We supply plumbers and builders' merchants with fittings for house water lines. We need a small globe stop valve, worked by a handwheel, that also lets the user empty the pipe after it before a frost.

1. Volume: 100,000 a year. The factory cost should stay under 6 euros, packed.
2. It screws between two 1/2 inch pipes in line. Both ends are female 1/2-14 NPT to ASME B1.20.1, and a pipe wrench must be able to hold either end.
3. Room: at most 60 mm end to end and 75 mm from pipe centre to the highest point in any position. The wheel must turn within a 65 mm circle. The drain may reach 30 mm from the pipe centre while it runs.
4. Mass: at most 240 g, since metal drives the cost.
5. Duty: drinking water up to 80 °C at 10.3 bar (150 psi), with a shell test at 15.5 bar.
6. Lead: at most 0.25 % on wetted surfaces.
7. Open, the waterway must nowhere have less area than a 10 mm round bore.
8. It must shut drop-tight with 2 N m or less at the wheel, stay shut by itself, and open fully within 4 turns.
9. A user who forces the wheel with 5 N m, either way, must not damage it.
10. With the valve shut, the user empties the downstream pipe by hand, without tools and without holding a loose part while the water runs. The supply must not reach the drain.
11. A plumber must be able to stop a leak at the stem, and renew the main seal, with the valve still in the pipe.
12. The flow direction must be marked permanently.

# The design

**What the numbers ask for**

The pressure is mild. At 10.3 bar, water under a seat 13.8 mm across pushes with 1.03 × 150 = 154 N. The hands, the wrench and the frost are harder on this valve. So I size the stem and seat for 5 N m at the wheel, and the ends for pipe threads.

The ports come first because they fix the body. An NPT joint takes 8.1 mm by hand and about three wrench turns of 1.814 mm, so I cut 13.6 mm of full thread. A 2 mm relief behind it lets a pipe go in one turn further. Two ports 15.6 mm deep in a 54 mm body leave 22.8 mm between them for the seat and its walls.

**Getting the water through a seat**

I put the stem square to the pipe, over a level seat in a stepped wall. Leaning the stem at 45° would give a straighter flow. But an open stem and wheel about 63 mm long, with a 58 mm wheel, would reach 63 × 0.71 + 29 × 0.71 = 65 mm along the pipe. Even a body at the 60 mm limit ends at 30 mm, so the wheel would hang over the pipe and the wrench. The brief asks only for the area of a 10 mm bore, 79 mm², and the square layout gives that.

The supply comes in under the wall, rises through a 10.5 mm seat bore and leaves over the wall. With the valve shut, the stem packing and the drain then see only the downstream side.

**Shutting without crushing the rubber**

A metal cone on a metal seat would need lapping, and grit would spoil it. I use a 3 mm nitrile washer against a rounded brass bead 1 mm high. It costs little, and a plumber can change it. The bead sinks 0.5 mm into it, a squeeze of 17 %.

The washer sits in a cup in the stem's foot, so it cannot spread. The cup's rim stops 0.3 mm above a flat ledge round the bead. If someone forces the wheel, brass lands on brass at 0.8 mm of squeeze, or 27 %.

The stem thread is M12 × 1.75. With friction of 0.15 in the thread and 0.2 at the washer, each newton of thrust costs about 2.4 N mm. So 2 N m gives about 800 N against the water's 154 N, and 5 N m gives about 2 kN. On the 27 mm² where rim and ledge meet, that is about 76 MPa, half the cast ledge's yield of about 150 MPa. The 6.5 mm square under the wheel sees 5,000 / (0.208 × 6.5³) = 88 MPa in torsion, and C69300 bar yields in shear at about 160 MPa.

The lead angle is atan(1.75 / (π × 10.9)) = 2.9°, below the friction angle, so water cannot turn the stem back. The stroke is 6.1 mm in 3.5 turns. At a pitch of 1.5 mm it would take 4.1 turns and miss the limit. A trapezoidal thread would wear more slowly, but the vee form uses common tools and I accept the wear.

At full lift the washer screw's head stands 3 mm above the bead. The back of the foot then meets the bonnet, so the stem cannot be wound out.

**Keeping the stem and neck dry**

The neck ends 18 mm above the pipe centre. At 20 mm the neck, bonnet and stem would weigh 9.3 g more, and the valve 246 g. The bonnet screws into the neck with M20 × 1, with 3.2 mm of full thread. Tightening it to 15 N m pulls with about 4 kN, and a forced stem adds at most 2 kN. On about 140 mm² of thread that is 43 MPa. Its flange draws down metal to metal round a bought O-ring, 21 × 1.5 mm, in a recess 1.2 mm deep: 20 % squeeze. Removing the bonnet brings the washer out with the body still in the pipe.

Round the 8.9 mm shank, a moulded nitrile ring sits in a cone in the bonnet's nose and is closed in by a packing nut. The ring holds about 4 % more rubber than the closed room, so it presses on the shank. The nut can still go down 2 mm before its roof meets the nose, which leaves room to tighten it.

**Emptying the pipe**

A plain drain plug would have to come out before water ran, and the user would be left holding it. I use a knurled cap with a side hole, on an M8 × 0.75 boss. A rubber disc in the cap closes a 2.5 mm hole from the chamber above the seat. Two turns lift the disc 1.25 mm and bring the side hole clear of the boss thread, with the cap still on.

**Metals and processes for 100,000 a year**

The body is sand cast in lead-free C87850 brass. Two cores form the waterway, one under the wall and one over it; a forging would need it cut from solid. Casting asks for draft, rounded corners and walls of about 2.6 mm. The waist is 24.8 mm across, which leaves about 2.1 mm over the pipe thread. At the shell test the hoop stress there is 1.55 × 10.4 / 2.1 = 8 MPa; the wall is for casting and wrenching. A flow arrow is cast on the side.

The bonnet is forged with its hexagon and then turned. Stem and drain cap are turned from bar. All three are ordered in lead-free C69300. The packing nut stays outside the water, so it can be free-cutting C360 hexagon bar, which saves money.

The wheel is dry too, so it is painted cast aluminium, not brass. It weighs 22 g; in cast iron it would weigh 59 g and bring the valve to 274 g. At 2 N m, two fingers on the lobes push with 2,000 / (2 × 26) = 38 N each. A wheel at the 65 mm limit would bring that only to 34 N, so I stay at 58 mm. The flat rubber parts are cut from sheet, and the name plate is blanked from aluminium strip. The M4 × 8 washer screw, M6 wheel nut and O-ring are bought.

**Putting it together**

The washer and its screw go on the stem. The greased stem goes up into the bonnet from below; packing and packing nut follow from above. The O-ring is laid in the neck, and the bonnet is tightened to 15 N m with the stem raised, so that the washer does not meet the seat. Wheel, name plate and nut go on, the nut with thread locker. The disc is snapped into the drain cap and the cap screwed on. Each valve is tested shut for the seat, and open for the shell, packing and drain.

**Check against the brief**

1. Cost: not costed. The cast waterway, C360 nut, sheet rubber and bought screws serve it; the aluminium wheel has to be priced with them.
2. Ports: met, with 13.6 mm of full thread and 26 mm hexagons at both ends.
3. Room: met. 54 mm long; 63.4 mm to the rim's top when open; 58 mm wheel circle; drain reach 26.1 mm at two turns.
4. Mass: not yet shown. The estimate is only 3 g under the limit and a sand casting can vary by more, so the body's tolerance must be worked out and the first castings weighed. The body's 133 g, the bonnet's 32.4 g, the stem's 31.3 g, the wheel's 22 g and 18.4 g for the rest make 237 g. The thick ends and waist over the pipe threads cost the weight, and I keep them. The aluminium wheel and the low neck make up for it.
5. Pressure: body stress is low, 8 MPa against a yield of about 150 MPa; shell test and rubber life at 80 °C are to be tested. The rubber and the stem grease must be bought in grades approved for drinking water, which are still to be chosen.
6. Lead: met only if the wetted brass is bought as C87850 and C69300, which hold at most 0.1 % lead against the 0.25 % allowed. CC754S, CW617N and C360 work much alike but hold lead, and must not replace them there.
7. Waterway: met at the seat bore, with 87 mm² against 79 mm². The passage under the wall has roughly 85 mm² as drawn, but a core 0.4 mm too thin there would use up that margin. The core's tolerance must be settled with the foundry, or the passage deepened.
8. Shutting: 3.5 turns and self-locking are met. I expect about 1.1 N m to seal, to be tested.
9. Forcing: when shutting, the stem's square and the seat rim hold by the sums above; the cast wall under the seat and the square hole in the aluminium wheel are to be tested at 5 N m. When opening, the thrust bends the foot's 2 mm back, which is also to be tested, and the torque tries to unscrew the bonnet, so it is tightened to 15 N m.
10. Draining: missed. It works only with the cap pointing down or the outlet pointing up, and for one or two turns. With the wheel upright the hole lies above the port axis, so a level pipe keeps some water. After little more than five turns the cap comes off, and nothing retains it. The disc also bears line pressure whenever the valve is open. Before release the boss must move to the lowest point of the outlet, or the pipe could freeze; the length this takes, within 60 mm, and the added weight, with only 3 g to spare, have to be worked out. The cap also needs a stop that keeps it on the boss. A cap loosened or taken off while the valve is open, or the pipe still hot, can scald the hand on it with water at up to 80 °C. So a tag tied to each wheel before packing gives the warning: shut the valve, let the pipe cool, and give the cap two turns at most.
11. Repair: met, by the packing nut and the screwed bonnet.
12. Marking: met, by the cast arrow.

A thin place remains: the bonnet's neck below the packing nut has a 1.2 mm wall. A 200 N side knock on the middle of the raised wheel's rim, 32.6 mm higher, puts at most 200 × 32.6 / 116 = 56 MPa there, with a section modulus of 116 mm³. Even doubled by the notch of the relief groove, that stays below the forging's yield of about 200 MPa, so I accept it to keep the packing nut small.

The model does not yet have the drain boss at the lowest point of the outlet: it still has it above the port axis. The cap's stop and the warning tag are not in it yet either.

design.py (build123d, millimetres) builds the pieces and their assembly, and ends with product, the parts list, where each made piece names the folder of its shop programs. Its other words: bodies: what moves as one, the first standing still; joins: how the copies of a body hold; joints: a tree, each at 0 in the pose drawn; holds_by: the pair that keeps a setting, or hand, or load; stops: copies that meet at the end of a range; order: each copy with the way it comes from, and how far; show: about six seconds of the product at work; stands: false if it is held, hung or bolted down; mounted: what a wall, door or bench holds; comes_out: pulls right out; yearly: how many are made in a year; spec: the ratings, loads, sizes and flows of such a product.

FILE: design.py
"""1/2 inch stop-and-waste globe valve, drawn shut. The water runs toward -x, the drain points to -y."""
from math import atan, ceil, cos, degrees, hypot, radians, sin, tan

from build123d import *


# The wetted brass is ordered lead-free, for drinking water. Each grade is worked like the shop's nearest brass
CAST_BRASS, WROUGHT_BRASS = "lead-free brass C87850", "lead-free brass C69300"

# Body. Heights are taken from the port axis.
LENGTH = 54
END_AF, END_LEN, END_CORNER_R, END_SLOPE, END_BLEND_R = 26, 8.5, 1.5, 30, 1.5
BELLY_D, WAIST_X, WAIST_BLEND_R = 27, 15, 2
WAIST_D = 24.8  # a little full, to keep 2 mm of sand-cast wall over the pipe thread
NECK_D, NECK_TOP, NECK_BLEND_R = 24.6, 18, 2.5
COLLAR_D, COLLAR_Z, COLLAR_SLOPE, COLLAR_R = 27.6, 12.5, 2, 1.2
ARROW_LEN, ARROW_HEAD, ARROW_W, ARROW_SHAFT_W, ARROW_Z, ARROW_H = 11, 4.5, 6.5, 2.4, -4, 0.6  # the flow arrow, cast under the boss
WALL, CORE_D, ROOM_X, DRAFT = 2.6, 14.5, 13.2, 2
WEB_TOP, WEB_T, WEB_IN_X, WEB_OUT_X, WEB_R, WEB_BLEND_R = 0, 2.8, 9, -6.5, 2, 1  # the wall between inlet and outlet
WEB_FACE_X = 14  # as cast; the inlet's floor is cut into it
CHAMBER_D, CHAMBER_TOP = 17.8, 10.5
SEAT_BORE, SEAT_D, SEAT_Z, BEAD_R = 10.5, 13.8, 2, 1  # the seat is a rounded bead
LEDGE_D, LEDGE_SLOPE = 15.8, 15  # round the bead; the stem's cup lands on it before the washer is crushed

# Ports: 1/2-14 NPT female, ASME B1.20.1. Major and minor diameter hold at the face; both fall 1 in 16.
NPT_D, NPT_MINOR, NPT_PITCH, NPT_TAPER, PORT_MOUTH_D = 21.22, 18.4, 1.814, 1 / 16, 22.4
NPT_ANGLE, NPT_ROOT_FLAT = 60, 0.07
NPT_LEN = 13.6  # full thread: hand-tight and three turns with the wrench
PORT_RELIEF_D, PORT_RELIEF = 20.8, 2  # clears the end of a pipe that goes in one turn further

# Drain boss and cap
DRAIN_Z, BOSS_D, BOSS_Y, BOSS_BLEND_R, LAND_D, LAND_Y = 5, 10.5, 14.3, 1.5, 9.5, 15.3
DRAIN_THREAD, DRAIN_PITCH, DRAIN_RELIEF_D, DRAIN_RELIEF = 8, 0.75, 7, 1.5
BOSS_END, NOSE_D, NOSE_LEN, DRAIN_D = 22.3, 6, 1.8, 2.5
CAP_D, CAP_LEN, CAP_EDGE, KNURL_TEETH, KNURL_DEPTH, KNURL_R = 11, 8, 0.4, 40, 0.35, 0.25
CAP_FLOOR, CAP_BORE, CAP_THREAD_LEN = 1, 7.25, 5
VENT_D, VENT_AT, VENT_ANGLE = 2, 4.5, 15
SEAL_D, SEAL_T, SEAL_SQUEEZE = 8.2, 1.5, 0.25
SEAL_GROOVE_D, SEAL_GROOVE = 8.4, 1.6  # keeps the disc behind the cap's thread

# Bonnet. Heights are taken from under the flange.
BONNET_THREAD, BONNET_PITCH, NECK_BORE, NECK_THREAD_LEN = 20, 1, 19, 6.5
SPIGOT_RELIEF_D, SPIGOT_RELIEF = 18.6, 1.5
FLANGE_D, FLANGE_T, FLANGE_SLOPE = 27, 1.9, 10
FLANGE_EDGE = 0.5
BONNET_AF, HEX_TOP, HEX_SLOPE, HEX_CORNER_R, HEX_BLEND_R, HEX_DRAFT = 18, 8, 40, 2, 1.2, 3
SHOULDER_D, SHOULDER_Z = 16.3, 9.5
GLAND_THREAD, GLAND_PITCH, GLAND_RELIEF_D, GLAND_RELIEF = 14, 1, 12.7, 1.5
GLAND_TOP, BONNET_TOP = 17.5, 20  # above its thread a plain nose closes the packing nut's bore
BONNET_THREAD_TOP, STEM_BORE = 8.5, 9
RING_BORE, RING_CORD, RECESS_D, RECESS_H = 21, 1.5, 24, 1.2  # an O-ring in the neck; the flange tightens on metal round it

# Packing and its nut
NUT_AF, NUT_Z, NUT_HEX_H, NUT_H, NUT_CROWN_D, NUT_TURN = 17, 30, 9, 11.5, 16.5, 25
NUT_ROOF, NUT_BORE, NUT_THREAD_LEN, NUT_HOLE = 1.5, 13, 8, 9.2
PACKING_D, PACKING_BORE, PACKING_H = 12.2, 8.7, 2.5  # 4 % more rubber than the closed gland holds
CONE_D, CONE_H = 11.8, 2  # the packing's seat in the bonnet, which keeps it from turning

# Stem. Heights are taken from the floor of the washer's cup.
TURNS, STEM_THREAD, STEM_PITCH = 3.5, 12, 1.75
FOOT_D, FOOT_T, CUP_DEPTH = 16, 2, 3.2
STEM_NECK_D, STEM_THREAD_FROM, STEM_THREAD_TO = 9.5, 5.5, 15.8
SQUARE, SQUARE_LEN, PLAY = 6.5, 4.5, 0.1
TIP_THREAD, TIP_PITCH, TIP_LEAD, STEM_TOP = 6, 1, 0.7, 52
WASHER_D, WASHER_T, WASHER_SQUEEZE = 14.25, 3, 0.5  # a 9/16 inch tap washer
SCREW_D, SCREW_PITCH, SCREW_LEN, SCREW_SQUEEZE = 4, 0.7, 8, 0.5
SCREW_HEAD_D, SCREW_HEAD_H = 8, 3.1
SCREW_TAP_DEPTH, SCREW_DRILL, SCREW_DRILL_DEPTH = 7.5, 3.3, 9

# Handwheel. Heights are taken from the top of its hub.
WHEEL_Z, WHEEL_TURN, SPOKES = 50, 49, 5
RIM_R, RIM_TOP, RIM_MID, RIM_BOTTOM, RIM_DRAFT, RIM_EDGE_R = 23, 7.3, 4, -0.5, 12, 1.6
RIM_IN_R, RIM_IN_DRAFT, RIM_IN_EDGE_R = 19, 4, 1.1
LOBE_R, LOBE_TIP_R, LOBE_FLANK, LOBE_BLEND_R, LOBE_DROP, LOBE_RISE = 29, 2.9, 20, 2.5, 1.5, 2.2
HUB_R, HUB_FLAT_R = 11.8, 9.5
HUB_T, HUB_SQUARE = 6, 7  # the square hole stays as cast
SPOKE_W, SPOKE_BLEND_R = 6.6, 1.5
SPOKE_ROWS = [(9, -1.2, -4.8), (12, -0.5, -5.2), (15, 2.2, -4.1), (18, 5.3, -0.8), (20.5, 6.2, 1.2)]  # radius, top, underside
PLATE_D, PLATE_T = 19, 0.5
PLATE_HOLE = 6.4
WHEEL_NUT_AF, WHEEL_NUT_FACE_D, WHEEL_NUT_H, WHEEL_NUT_TURN = 10, 9.5, 5.2, 42

EDGE, CORNER_CHAMFER, DRILL_POINT = 0.3, 30, 140  # broken edges; the angles of a nut's corners and of a drill's point

# Worked out
AXIS_Z = (END_AF / 2 - END_CORNER_R) / cos(radians(30)) + END_CORNER_R
STEM_Z = SEAT_Z + WASHER_T - WASHER_SQUEEZE
STROKE, PORT_DEPTH, LEDGE_Z = TURNS * STEM_PITCH, NPT_LEN + PORT_RELIEF, SEAT_Z - BEAD_R
SPIGOT_LEN = NECK_TOP - (STEM_Z + FOOT_T + STROKE)
STEM_DRILL, STEM_DRILL_TOP = STEM_THREAD - STEM_PITCH, BONNET_THREAD_TOP + 2 * STEM_PITCH
POINT_SLOPE = tan(radians(90 - DRILL_POINT / 2))
NPT_TURNS, MOUTH_DEPTH = ceil(NPT_LEN / NPT_PITCH), (PORT_MOUTH_D - NPT_MINOR) / (2 - NPT_TAPER)
SHANK_D = STEM_BORE - PLAY
STEM_LEAD = (STEM_THREAD - SHANK_D) / 2
SQUARE_FROM = WHEEL_Z - HUB_T - STEM_Z
SQUARE_TO = SQUARE_FROM + SQUARE_LEN
CAP_Y = BOSS_END + SEAL_T - SEAL_SQUEEZE + CAP_FLOOR
CAP_TURNS = ceil((BOSS_END - NOSE_LEN - (CAP_Y - CAP_LEN)) / DRAIN_PITCH)  # until it is off its thread
UP = (Align.CENTER, Align.CENTER, Align.MIN)
DOWN = (Align.CENTER, Align.CENTER, Align.MAX)
DRAIN_PLANE = Plane((0, 0, DRAIN_Z), x_dir=(1, 0, 0), z_dir=(0, -1, 0))


def slope(angle):
    return tan(radians(angle))


def turned(*points):
    """A solid of revolution about z, from an outline of (radius, height) points."""
    with BuildPart() as solid:
        with BuildSketch(Plane.XZ):
            Polygon(*points, align=None)
        revolve(axis=Axis.Z)
    return solid.part


def at_x(sketch, x):
    """The corners of a sketch that lie at x or -x, from the lowest up."""
    return [v for v in sketch.vertices().sort_by(Axis.Y) if abs(abs(v.X) - x) < 0.01]


def ring(outside, bore, thickness):
    with BuildPart() as flat:
        with BuildSketch():
            Circle(outside / 2)
            Circle(bore / 2, mode=Mode.SUBTRACT)
        extrude(amount=thickness)
    return flat.part


def hexagon_nut(af, height, face_d):
    """A hexagon with its corners chamfered at both ends."""
    corner_r = af / 2 / cos(radians(30))
    drop = (corner_r - face_d / 2) * slope(CORNER_CHAMFER)
    with BuildPart() as nut:
        with BuildSketch():
            RegularPolygon(af / 2, 6, major_radius=False)
        extrude(amount=height)
        add(turned((0, 0), (face_d / 2, 0), (corner_r, drop), (corner_r, height - drop), (face_d / 2, height), (0, height)), mode=Mode.INTERSECT)
    return nut.part


def barrel(wall=0):
    """The bellied barrel along x, or the room that a wall leaves in it."""
    back, waist = LENGTH / 2 - END_LEN, WAIST_D / 2 - wall
    with BuildPart() as solid:
        with BuildSketch():
            with BuildLine():
                side = Spline((-back, waist), (0, BELLY_D / 2 - wall), (back, waist), tangents=((1, 0), (1, 0)))
                Polyline(side @ 1, (back, 0), (-back, 0), side @ 0)
            make_face()
        revolve(axis=Axis.X)
    return solid.part


def arrow():
    """It points from the inlet to the outlet."""
    tip, barb = -ARROW_LEN / 2, ARROW_HEAD - ARROW_LEN / 2
    with BuildPart() as mark:
        with BuildSketch(Plane.XZ.shift_origin((0, 0, ARROW_Z)).offset(BELLY_D / 2 + ARROW_H)):
            Polygon((tip, 0), (barb, 0), (-tip, 0), (-tip, ARROW_SHAFT_W / 2), (barb, ARROW_SHAFT_W / 2), (barb, ARROW_W / 2), align=None)
            mirror(about=Plane.XZ)
        extrude(amount=-2 * WALL, taper=-DRAFT)
        add(barrel(-ARROW_H), mode=Mode.INTERSECT)
    return mark.part


def body_skin(stock=0):
    """The body's cast outside, with stock on its three mouths."""
    back, root = LENGTH / 2 - END_LEN, WAIST_X - END_BLEND_R
    with BuildPart() as end:
        for x in (back, root):
            with BuildSketch(Plane.YZ.offset(x)) as hexagon:
                RegularPolygon(END_AF / 2 - (back - x) * slope(END_SLOPE), 6, major_radius=False, rotation=30)
                fillet(hexagon.vertices(), END_CORNER_R)
        loft(ruled=True)
        extrude(end.faces().sort_by(Axis.X)[-1], amount=END_LEN + stock)
        fillet(end.edges().filter_by_position(Axis.X, back - 0.01, back + 0.01), END_BLEND_R)
    with BuildPart() as skin:
        add(barrel())
        Cylinder(NECK_D / 2, NECK_TOP, align=UP)
        fillet(skin.edges(Select.NEW), NECK_BLEND_R)
        with BuildSketch(DRAIN_PLANE.offset(BOSS_Y)):
            Circle(BOSS_D / 2)
        extrude(amount=-BOSS_Y / 2, taper=-DRAFT)
        fillet(skin.edges(Select.NEW), BOSS_BLEND_R)
        with PolarLocations(0, 2):
            add(end.part)
        fillet(skin.edges(Select.NEW), WAIST_BLEND_R)
        with BuildSketch(Plane.XZ) as collar:
            foot, top = COLLAR_Z - COLLAR_SLOPE, NECK_TOP + stock
            Polygon((0, foot), (COLLAR_D / 2 - COLLAR_SLOPE, foot), (COLLAR_D / 2, COLLAR_Z), (COLLAR_D / 2, top), (0, top), align=None)
            fillet(at_x(collar, COLLAR_D / 2)[0], COLLAR_R)
        revolve(axis=Axis.Z)
        add(arrow())
    return skin.part


def body_room(prints=0, stock=0):
    """The cored waterway: under the stepped wall from the inlet, over it to the neck and the outlet."""
    chamber_r, core_r, far = CHAMBER_D / 2, CORE_D / 2, BELLY_D / 2
    under, outlet_x, step = WEB_TOP - WEB_T, WEB_OUT_X - WALL, ROOM_X - 2 * WALL
    with BuildPart() as room:
        add(barrel(WALL))
        add(Rot(0, 90, 0) * turned((0, -ROOM_X), (core_r, -ROOM_X), (far, -step), (far, step), (core_r, ROOM_X), (0, ROOM_X)), mode=Mode.INTERSECT)
        Cylinder(core_r, LENGTH + 2 * prints, rotation=(0, 90, 0))
        fillet(room.edges().filter_by(GeomType.CIRCLE).filter_by_position(Axis.X, -WAIST_X, WAIST_X), WEB_BLEND_R)
        with BuildSketch(Plane.XZ) as web:
            Polygon((WEB_IN_X, far), (WEB_IN_X, WEB_TOP), (outlet_x, WEB_TOP), (outlet_x, -far),
                    (WEB_OUT_X, -far), (WEB_OUT_X, under), (WEB_FACE_X, under), (WEB_FACE_X, far), align=None)
            fillet([v for v in web.vertices() if abs(v.Y) < far / 2], WEB_R)
        extrude(amount=far, both=True, taper=-DRAFT / 2, mode=Mode.SUBTRACT)
        fillet(room.edges(Select.NEW), WEB_BLEND_R)
        with BuildSketch(Plane.XZ) as chamber:
            top = NECK_TOP + prints
            Polygon((0, SEAT_Z), (chamber_r, SEAT_Z), (chamber_r, CHAMBER_TOP), (core_r, CHAMBER_TOP + WALL), (core_r, top), (0, top), align=None)
            fillet(at_x(chamber, chamber_r), WEB_R)
        revolve(axis=Axis.Z)
        foot, crest = WEB_TOP - WEB_T / 2, SEAT_Z + stock
        add(turned((0, foot), *[(LEDGE_D / 2 + (LEDGE_Z - z) * slope(LEDGE_SLOPE), z) for z in (foot, crest)], (0, crest)), mode=Mode.SUBTRACT)
    return room.part


def port():
    """What is cut out of one end: mouth, taper bore, relief and the thread's groove. The face lies on z = 0."""
    run, height = NPT_TURNS * NPT_PITCH, (NPT_D - NPT_MINOR) / 2 + NPT_ROOT_FLAT
    root_r, tip = (NPT_D - run * NPT_TAPER) / 2, NPT_ROOT_FLAT / 2
    base = tip + height * slope(NPT_ANGLE / 2)
    crests = [((NPT_MINOR - depth * NPT_TAPER) / 2, -depth) for depth in (MOUTH_DEPTH, NPT_LEN)]
    with BuildPart() as cut:
        add(turned((0, 0), (PORT_MOUTH_D / 2, 0), *crests, (PORT_RELIEF_D / 2, -NPT_LEN), (PORT_RELIEF_D / 2, -PORT_DEPTH), (0, -PORT_DEPTH)))
        with BuildLine(mode=Mode.PRIVATE):
            helix = Helix(NPT_PITCH, run, root_r, center=(0, 0, -run), cone_angle=degrees(atan(NPT_TAPER / 2)))
        with BuildSketch(Plane.XZ):
            with Locations((root_r, -run)):
                Polygon((0, -tip), (0, tip), (-height, base), (-height, -base), align=None)
        sweep(path=Wire([helix.trim(k / NPT_TURNS, (k + 1) / NPT_TURNS) for k in range(NPT_TURNS)]), is_frenet=True)
    return Rot(0, 0, -90) * cut.part


def make_body():
    nose, relief, lead = BOSS_END - NOSE_LEN, LAND_Y + DRAIN_RELIEF, (DRAIN_THREAD - DRAIN_RELIEF_D) / 2
    spout = turned((0, BOSS_Y), (LAND_D / 2, BOSS_Y), (LAND_D / 2, LAND_Y), (DRAIN_RELIEF_D / 2, LAND_Y), (DRAIN_RELIEF_D / 2, relief),
                   (DRAIN_THREAD / 2, relief), (DRAIN_THREAD / 2, nose - lead), (DRAIN_RELIEF_D / 2, nose), (NOSE_D / 2, nose), (NOSE_D / 2, BOSS_END), (0, BOSS_END))
    with BuildPart() as body:
        add(body_skin())
        add(body_room(), mode=Mode.SUBTRACT)
        with Locations(*[Location((way * LENGTH / 2, 0, 0), (0, way * 90, 0)) for way in (1, -1)]):
            add(port(), mode=Mode.SUBTRACT)
        with Locations((0, 0, NECK_TOP)):
            CounterBoreHole(NECK_BORE / 2, BONNET_THREAD / 2, NECK_THREAD_LEN, NECK_TOP - CHAMBER_TOP + 1)
            Cylinder(RECESS_D / 2, RECESS_H, align=DOWN, mode=Mode.SUBTRACT)
        with BuildSketch(Plane.XZ):
            with BuildLine():
                crest, under = (SEAT_BORE + SEAT_D) / 4, WEB_TOP - WEB_T - 1
                Polyline((SEAT_D / 2, LEDGE_Z), (LEDGE_D / 2, LEDGE_Z), (LEDGE_D / 2, SEAT_Z + 1), (0, SEAT_Z + 1), (0, under), (SEAT_BORE / 2, under), (SEAT_BORE / 2, LEDGE_Z))
                RadiusArc((SEAT_BORE / 2, LEDGE_Z), (crest, SEAT_Z), BEAD_R)
                RadiusArc((crest, SEAT_Z), (SEAT_D / 2, LEDGE_Z), BEAD_R)
            make_face()
        revolve(axis=Axis.Z, mode=Mode.SUBTRACT)
        with Locations(DRAIN_PLANE):
            add(spout)
            Cylinder(DRAIN_D / 2, BOSS_END, align=UP, mode=Mode.SUBTRACT)
    return body.part


def bonnet_crown(stock=0):
    """What stays as forged: the flange's sloping top and the hexagon."""
    rim, reach = FLANGE_D / 2 + stock, FLANGE_D / 2 - STEM_BORE / 2
    peak = FLANGE_T + reach * slope(FLANGE_SLOPE)
    with BuildPart() as crown:
        with BuildSketch(Plane.XY.offset(FLANGE_T)) as hexagon:
            RegularPolygon(BONNET_AF / 2, 6, major_radius=False)
            fillet(hexagon.vertices(), HEX_CORNER_R)
        extrude(amount=HEX_TOP - FLANGE_T)
        draft(crown.faces().filter_by(Axis.Z, reverse=True), Plane.XY.offset(FLANGE_T), HEX_DRAFT)
        add(turned((0, 0), (SHOULDER_D / 2 + HEX_TOP / slope(HEX_SLOPE), 0), (SHOULDER_D / 2, HEX_TOP), (0, HEX_TOP)), mode=Mode.INTERSECT)
        add(turned((0, 0), (rim, 0), (rim, FLANGE_T - stock * slope(FLANGE_SLOPE)), (STEM_BORE / 2, peak), (0, peak)))
        fillet(crown.edges(Select.NEW), HEX_BLEND_R)
    return crown.part


def make_bonnet():
    lead, gland_lead = (BONNET_THREAD - SPIGOT_RELIEF_D) / 2, (GLAND_THREAD - GLAND_RELIEF_D) / 2
    relief, point = SHOULDER_Z + GLAND_RELIEF, (STEM_DRILL - STEM_BORE) / 2 * POINT_SLOPE
    with BuildPart() as bonnet:
        add(bonnet_crown())
        chamfer(bonnet.edges().filter_by(GeomType.CIRCLE).group_by(SortBy.RADIUS)[-1].sort_by(Axis.Z)[-1], FLANGE_EDGE)
        add(turned((0, 0), (0, -SPIGOT_LEN), (SPIGOT_RELIEF_D / 2, -SPIGOT_LEN), (BONNET_THREAD / 2, lead - SPIGOT_LEN),
                   (BONNET_THREAD / 2, -SPIGOT_RELIEF), (SPIGOT_RELIEF_D / 2, -SPIGOT_RELIEF), (SPIGOT_RELIEF_D / 2, 0)))
        add(turned((0, HEX_TOP), (SHOULDER_D / 2, HEX_TOP), (SHOULDER_D / 2, SHOULDER_Z), (GLAND_RELIEF_D / 2, SHOULDER_Z), (GLAND_RELIEF_D / 2, relief),
                   (GLAND_THREAD / 2, relief), (GLAND_THREAD / 2, GLAND_TOP - gland_lead), (GLAND_RELIEF_D / 2, GLAND_TOP),
                   (GLAND_RELIEF_D / 2, BONNET_TOP), (0, BONNET_TOP)))
        add(turned((0, -SPIGOT_LEN), (STEM_THREAD / 2, -SPIGOT_LEN), (STEM_THREAD / 2, BONNET_THREAD_TOP), (STEM_DRILL / 2, BONNET_THREAD_TOP),
                   (STEM_DRILL / 2, STEM_DRILL_TOP), (STEM_BORE / 2, STEM_DRILL_TOP + point), (STEM_BORE / 2, BONNET_TOP - CONE_H),
                   (CONE_D / 2, BONNET_TOP), (0, BONNET_TOP)), mode=Mode.SUBTRACT)
    return bonnet.part


def make_o_ring():
    with BuildPart() as o_ring:
        Torus((RING_BORE + RING_CORD) / 2, RING_CORD / 2)
    return o_ring.part


def make_stem():
    with BuildPart() as stem:
        add(turned((0, 0), (WASHER_D / 2, 0), (WASHER_D / 2, -CUP_DEPTH), (FOOT_D / 2 - EDGE, -CUP_DEPTH), (FOOT_D / 2, EDGE - CUP_DEPTH), (FOOT_D / 2, FOOT_T),
                   (STEM_NECK_D / 2, FOOT_T), (STEM_NECK_D / 2, STEM_THREAD_FROM), (STEM_THREAD / 2, STEM_THREAD_FROM), (STEM_THREAD / 2, STEM_THREAD_TO - STEM_LEAD),
                   (SHANK_D / 2, STEM_THREAD_TO), (SHANK_D / 2, SQUARE_TO - EDGE), (SHANK_D / 2 - EDGE, SQUARE_TO),
                   (TIP_THREAD / 2, SQUARE_TO), (TIP_THREAD / 2, STEM_TOP - TIP_LEAD), (TIP_THREAD / 2 - TIP_LEAD, STEM_TOP), (0, STEM_TOP)))
        with BuildSketch(Plane.XY.offset(SQUARE_FROM)):
            Circle(SHANK_D)
            Rectangle(SQUARE, SQUARE, mode=Mode.SUBTRACT)
        extrude(amount=SQUARE_LEN, mode=Mode.SUBTRACT)
        Cylinder(SCREW_D / 2, SCREW_TAP_DEPTH, align=UP, mode=Mode.SUBTRACT)
        Cylinder(SCREW_DRILL / 2, SCREW_DRILL_DEPTH, align=UP, mode=Mode.SUBTRACT)
    return stem.part


def make_seat_washer():
    return ring(WASHER_D, SCREW_D, WASHER_T)

def make_washer_screw():
    with BuildPart() as screw:
        Cylinder(SCREW_HEAD_D / 2, SCREW_HEAD_H, align=UP)
        fillet(screw.edges().sort_by(Axis.Z)[-1], SCREW_HEAD_H / 2)
        with BuildSketch(Plane.XY.offset(SCREW_HEAD_H)):
            Rectangle(SCREW_D, SCREW_D / 4)
            Rectangle(SCREW_D / 4, SCREW_D)
        extrude(amount=-SCREW_D / 2, mode=Mode.SUBTRACT)
        Cylinder(SCREW_D / 2, SCREW_LEN, align=DOWN)
    return screw.part


def make_packing():
    """Drawn free: the nut's roof presses it into its cone until it fills the nut's bore and closes on the greased shank."""
    drop = CONE_H * (CONE_D - PACKING_BORE) / (CONE_D - STEM_BORE)
    return turned((PACKING_BORE / 2, -drop), (CONE_D / 2, 0), (PACKING_D / 2, 0), (PACKING_D / 2, PACKING_H), (PACKING_BORE / 2, PACKING_H))

def make_packing_nut():
    with BuildPart() as nut:
        add(hexagon_nut(NUT_AF, NUT_HEX_H, NUT_CROWN_D))
        Cylinder(NUT_CROWN_D / 2, NUT_H, align=UP)
        chamfer(nut.edges().sort_by(Axis.Z)[-1], EDGE)
        Cylinder(GLAND_THREAD / 2, NUT_THREAD_LEN, align=UP, mode=Mode.SUBTRACT)
        Cylinder(NUT_BORE / 2, NUT_H - NUT_ROOF, align=UP, mode=Mode.SUBTRACT)
        Cylinder(NUT_HOLE / 2, NUT_H, align=UP, mode=Mode.SUBTRACT)
    return nut.part


def wheel_rim():
    """The rim with its five lobes, drafted both ways from its widest line."""
    parting = Plane.XY.offset(RIM_MID)
    apex = LOBE_R - LOBE_TIP_R + LOBE_TIP_R / sin(radians(LOBE_FLANK))
    root, depth = (apex - RIM_IN_R) * slope(LOBE_FLANK), RIM_MID - RIM_BOTTOM + 0.5
    with BuildSketch() as lobe:
        Polygon((RIM_IN_R, -root), (apex, 0), (RIM_IN_R, root), align=None)
        fillet(at_x(lobe, apex), LOBE_TIP_R)
    with BuildPart() as rim:
        with BuildSketch(parting) as plan:
            Circle(RIM_R)
            with PolarLocations(0, SPOKES):
                add(lobe.sketch)
            fillet([v for v in plan.vertices() if abs(hypot(v.X, v.Y) - RIM_R) < 0.01], LOBE_BLEND_R)
        extrude(amount=depth)
        draft(rim.faces().filter_by(Axis.Z, reverse=True), parting, RIM_DRAFT)
        mirror(about=parting)
        with BuildSketch(Plane.XZ):
            with BuildLine():
                top = TangentArc((RIM_IN_R, RIM_TOP), (LOBE_R + 1, RIM_TOP - LOBE_DROP), tangent=(1, 0))
                bottom = TangentArc((RIM_IN_R, RIM_BOTTOM), (LOBE_R + 1, RIM_BOTTOM + LOBE_RISE), tangent=(1, 0))
                Line(top @ 1, bottom @ 1)
                Polyline(top @ 0, (0, RIM_TOP), (0, RIM_BOTTOM), bottom @ 0)
            make_face()
        revolve(axis=Axis.Z, mode=Mode.INTERSECT)
        fillet([e for e in rim.edges() if hypot(e.center().X, e.center().Y) > RIM_IN_R + 2
                and all(abs(v.Z - RIM_MID) > 1 for v in e.vertices())], RIM_EDGE_R)
        with Locations((0, 0, RIM_MID)):
            Cone(RIM_IN_R - 2 * depth * slope(RIM_IN_DRAFT), RIM_IN_R, 2 * depth, mode=Mode.SUBTRACT)
        fillet(rim.edges(Select.NEW), RIM_IN_EDGE_R)
    return rim.part


def hub_square():
    """The hole for the stem; its draft opens it toward the top."""
    with BuildPart() as hole:
        with BuildSketch(Plane.XY.offset(-HUB_T - EDGE)):
            RectangleRounded(HUB_SQUARE, HUB_SQUARE, 2 * EDGE)
        extrude(amount=HUB_T + 2 * EDGE, taper=-DRAFT)
    return hole.part


def make_handwheel():
    """Five oval spokes rise from the hub to the rim."""
    with BuildPart() as spoke:
        for radius, top, under in SPOKE_ROWS:
            with BuildSketch(Plane.YZ.offset(radius)):
                with Locations((0, (top + under) / 2)):
                    Ellipse(SPOKE_W / 2, (top - under) / 2)
        loft()
    with BuildPart() as wheel:
        with BuildSketch(Plane.XZ.rotated((0, 0, 180 / SPOKES))):
            with BuildLine():
                edge = ThreePointArc((HUB_FLAT_R, 0), (HUB_R, -HUB_T / 2), (HUB_FLAT_R, -HUB_T))
                Polyline(edge @ 1, (0, -HUB_T), (0, 0), edge @ 0)
            make_face()
        revolve(axis=Axis.Z)
        add(wheel_rim())
        with PolarLocations(0, SPOKES):
            add(spoke.part)
        fillet(wheel.edges(Select.NEW), SPOKE_BLEND_R)
        add(hub_square(), mode=Mode.SUBTRACT)
    return wheel.part


def make_name_plate():
    return ring(PLATE_D, PLATE_HOLE, PLATE_T)


def make_wheel_nut():
    with BuildPart() as nut:
        add(hexagon_nut(WHEEL_NUT_AF, WHEEL_NUT_H, WHEEL_NUT_FACE_D))
        Cylinder(TIP_THREAD / 2, WHEEL_NUT_H, align=UP, mode=Mode.SUBTRACT)
    return nut.part


def knurl():
    """The section of the cap's straight-knurled rod."""
    with BuildSketch() as section:
        Polygon(*[Vector(CAP_D / 2 - k % 2 * KNURL_DEPTH, 0).rotate(Axis.Z, 180 * k / KNURL_TEETH) for k in range(2 * KNURL_TEETH)], align=None)
        fillet(section.vertices(), KNURL_R)
    return section.sketch


def make_drain_cap():
    """Its closed end lies on z = 0."""
    with BuildPart() as cap:
        Cylinder(CAP_D / 2, CAP_LEN, align=UP)
        chamfer(cap.edges().filter_by(GeomType.CIRCLE), CAP_EDGE)
        extrude(knurl(), amount=CAP_LEN, mode=Mode.INTERSECT)
        with Locations((0, 0, CAP_LEN)):
            CounterBoreHole(CAP_BORE / 2, DRAIN_THREAD / 2, CAP_THREAD_LEN, CAP_LEN - CAP_FLOOR)
        with Locations((0, 0, CAP_FLOOR)):
            Cylinder(SEAL_GROOVE_D / 2, SEAL_GROOVE, align=UP, mode=Mode.SUBTRACT)
        with Locations((0, 0, VENT_AT)):
            Cylinder(VENT_D / 2, CAP_D, rotation=(0, 90, 0), align=UP, mode=Mode.SUBTRACT)
    return cap.part


def make_drain_seal():
    with BuildPart() as seal:
        Cylinder(SEAL_D / 2, SEAL_T, align=UP)
    return seal.part


def up(z, turn=0):
    """A place on the stem's axis, z above the port axis."""
    return Location((0, 0, AXIS_Z + z), (0, 0, turn))


cap_place = Pos(0, -CAP_Y, AXIS_Z + DRAIN_Z) * Rot(-90, 0, 0) * Rot(0, 0, 180 + VENT_ANGLE)

if __name__ == "__main__":
    assembly = Compound(children=[
        up(0) * make_body(),  # Body-1
        up(NECK_TOP - RECESS_H / 2) * make_o_ring(),  # O-ring-1
        up(NECK_TOP) * make_bonnet(),  # Bonnet-1
        up(STEM_Z, WHEEL_TURN) * make_stem(),  # Stem-1
        up(STEM_Z - WASHER_T) * make_seat_washer(),  # Seat washer-1
        up(STEM_Z - WASHER_T + SCREW_SQUEEZE) * Rot(180, 0, 0) * make_washer_screw(),  # Washer screw-1
        up(NECK_TOP + BONNET_TOP) * make_packing(),  # Packing-1
        up(NUT_Z, NUT_TURN) * make_packing_nut(),  # Packing nut-1
        up(WHEEL_Z, WHEEL_TURN) * make_handwheel(),  # Handwheel-1
        up(WHEEL_Z) * make_name_plate(),  # Name plate-1
        up(WHEEL_Z + PLATE_T, WHEEL_NUT_TURN) * make_wheel_nut(),  # Wheel nut-1
        cap_place * make_drain_cap(),  # Drain cap-1
        cap_place * Pos(0, 0, CAP_FLOOR) * make_drain_seal(),  # Drain seal-1
    ])


def thread(male, d, pitch, start, end):
    return {"male": male, "d": d, "pitch": pitch, "from": start, "to": end}


product = {
    "name": "1/2 inch brass stop-and-waste valve",
    "yearly": 100000,
    "pieces": {
        "Body": {"folder": "body", "material": "brass CC754S", "grade": CAST_BRASS, "finish": "brass", "threads": [
            *[thread(False, NPT_D, NPT_PITCH, [way * LENGTH / 2, 0, 0], [way * (LENGTH / 2 - NPT_LEN), 0, 0]) for way in (1, -1)],
            thread(False, BONNET_THREAD, BONNET_PITCH, [0, 0, NECK_TOP - RECESS_H], [0, 0, NECK_TOP - NECK_THREAD_LEN]),
            thread(True, DRAIN_THREAD, DRAIN_PITCH, [0, NOSE_LEN - BOSS_END, DRAIN_Z], [0, -LAND_Y - DRAIN_RELIEF, DRAIN_Z])]},
        "Bonnet": {"folder": "bonnet", "material": "brass CW617N", "grade": WROUGHT_BRASS, "finish": "brass", "threads": [
            thread(True, BONNET_THREAD, BONNET_PITCH, [0, 0, -SPIGOT_LEN], [0, 0, -SPIGOT_RELIEF]),
            thread(True, GLAND_THREAD, GLAND_PITCH, [0, 0, GLAND_TOP], [0, 0, SHOULDER_Z + GLAND_RELIEF]),
            thread(False, STEM_THREAD, STEM_PITCH, [0, 0, -SPIGOT_LEN], [0, 0, BONNET_THREAD_TOP])]},
        "Stem": {"folder": "stem", "material": "brass C360", "grade": WROUGHT_BRASS, "finish": "brass", "threads": [
            thread(True, STEM_THREAD, STEM_PITCH, [0, 0, STEM_THREAD_TO], [0, 0, STEM_THREAD_FROM])]},
        "Packing nut": {"folder": "packing_nut", "material": "brass C360", "finish": "brass", "threads": [
            thread(False, GLAND_THREAD, GLAND_PITCH, [0, 0, 0], [0, 0, NUT_THREAD_LEN])]},
        "Drain cap": {"folder": "drain_cap", "material": "brass C360", "grade": WROUGHT_BRASS, "finish": "brass", "threads": [
            thread(False, DRAIN_THREAD, DRAIN_PITCH, [0, 0, CAP_LEN], [0, 0, CAP_LEN - CAP_THREAD_LEN])]},
        "Handwheel": {"folder": "handwheel", "material": "aluminium ADC12", "finish": "#b01c22 paint"},
        "Name plate": {"folder": "name_plate", "material": "aluminium 1050-H14", "finish": "#701a30 paint"},
        "Seat washer": {"folder": "seat_washer", "material": "rubber NBR", "finish": "black rubber"},
        "Packing": {"folder": "packing", "material": "rubber NBR", "finish": "black rubber"},
        "Drain seal": {"folder": "drain_seal", "material": "rubber NBR", "finish": "black rubber"},
        "O-ring": {"bought": "ORING 21x1.5", "material": "rubber NBR", "finish": "black rubber"},
        "Washer screw": {"bought": "ISO7045 M4x8", "material": "stainless steel 304", "finish": "stainless steel"},
        "Wheel nut": {"bought": "ISO4032 M6", "material": "cold-heading steel C10C", "finish": "brass"},  # brass plated
    },
    "bodies": {
        "frame": ["Body-1"],
        "spindle": ["Stem-1", "Seat washer-1", "Washer screw-1", "Handwheel-1", "Name plate-1", "Wheel nut-1"],
        "cap": ["Drain cap-1", "Drain seal-1"],
    },
    "joins": [["Drain seal-1", "Drain cap-1", "snap"],
              ["Wheel nut-1", "Stem-1", "glue"]],  # medium thread locker, which a spanner undoes
    "joints": [
        {"name": "open", "type": "screw", "on": "frame", "moves": "spindle", "at": [0, 0, AXIS_Z], "axis": [0, 0, 1],
         "pitch": STEM_PITCH, "range": [0, 360 * TURNS], "holds_by": ["Packing-1", "Stem-1"]},
        {"name": "drain", "type": "screw", "on": "frame", "moves": "cap", "at": [0, 0, AXIS_Z + DRAIN_Z], "axis": [0, -1, 0],
         "pitch": DRAIN_PITCH, "range": [0, 360 * CAP_TURNS], "comes_out": True, "holds_by": ["Drain seal-1", "Body-1"]},
    ],
    "stops": [
        {"joint": "open", "at": 0, "between": ["Seat washer-1", "Body-1"]},
        {"joint": "open", "at": 360 * TURNS, "between": ["Stem-1", "Bonnet-1"]},
        {"joint": "drain", "at": 0, "between": ["Drain seal-1", "Body-1"]},
    ],
    "order": [
        {"put": ["Body-1"]},
        {"group": "head", "steps": [
            {"put": ["Stem-1"]},
            {"put": ["Seat washer-1"], "from": [0, 0, -1], "travel": 10},
            {"put": ["Washer screw-1"], "from": [0, 0, -1], "travel": 15},
            {"put": ["Bonnet-1"], "from": [0, 0, 1], "travel": 55},
            {"put": ["Packing-1"], "from": [0, 0, 1], "travel": 30},
            {"put": ["Packing nut-1"], "from": [0, 0, 1], "travel": 35}]},
        {"put": ["O-ring-1"], "from": [0, 0, 1], "travel": 10},
        {"put": ["@head"], "from": [0, 0, 1], "travel": 30},  # the bonnet is screwed in with the stem raised
        {"put": ["Handwheel-1"], "from": [0, 0, 1], "travel": 20},
        {"put": ["Name plate-1"], "from": [0, 0, 1], "travel": 15},
        {"put": ["Wheel nut-1"], "from": [0, 0, 1], "travel": 15},
        {"group": "drain cap", "steps": [
            {"put": ["Drain cap-1"]},
            {"put": ["Drain seal-1"], "from": [0, 1, 0], "travel": 12}]},
        {"put": ["@drain cap"], "from": [0, -1, 0], "travel": 15},
    ],
    "show": [
        {"move": {"open": 360 * TURNS}, "seconds": 2},
        {"move": {"open": 0}, "seconds": 2},
        {"move": {"drain": 720}, "seconds": 1},
        {"move": {"drain": 0}, "seconds": 1},
    ],
    "stands": False,
    "mounted": ["Body-1"],
    "spec": {
        "grams": 240,
        "mates": [["Body-1", "1/2 NPT"]],
        "loads": [{"in": "Body-1", "bar": 10.3}, {"joint": "open", "newton_metres": 5}],
        "flows": [
            {"of": "water", "bar": 10.3, "in": [LENGTH / 2 - 2, 0, AXIS_Z], "out": [2 - LENGTH / 2, 0, AXIS_Z],
             "open": {"open": 360 * TURNS}, "shut": {"open": 0}, "bore": 10},  # by area: over the seat the way is a ring
            {"of": "water", "bar": 10.3, "in": [2 - LENGTH / 2, 0, AXIS_Z], "out": list((cap_place * Pos(CAP_D / 2 - 1, 0, VENT_AT - DRAIN_PITCH / 2)).position),
             "open": {"drain": 360}, "shut": {"drain": 0}},
        ],
    },
}
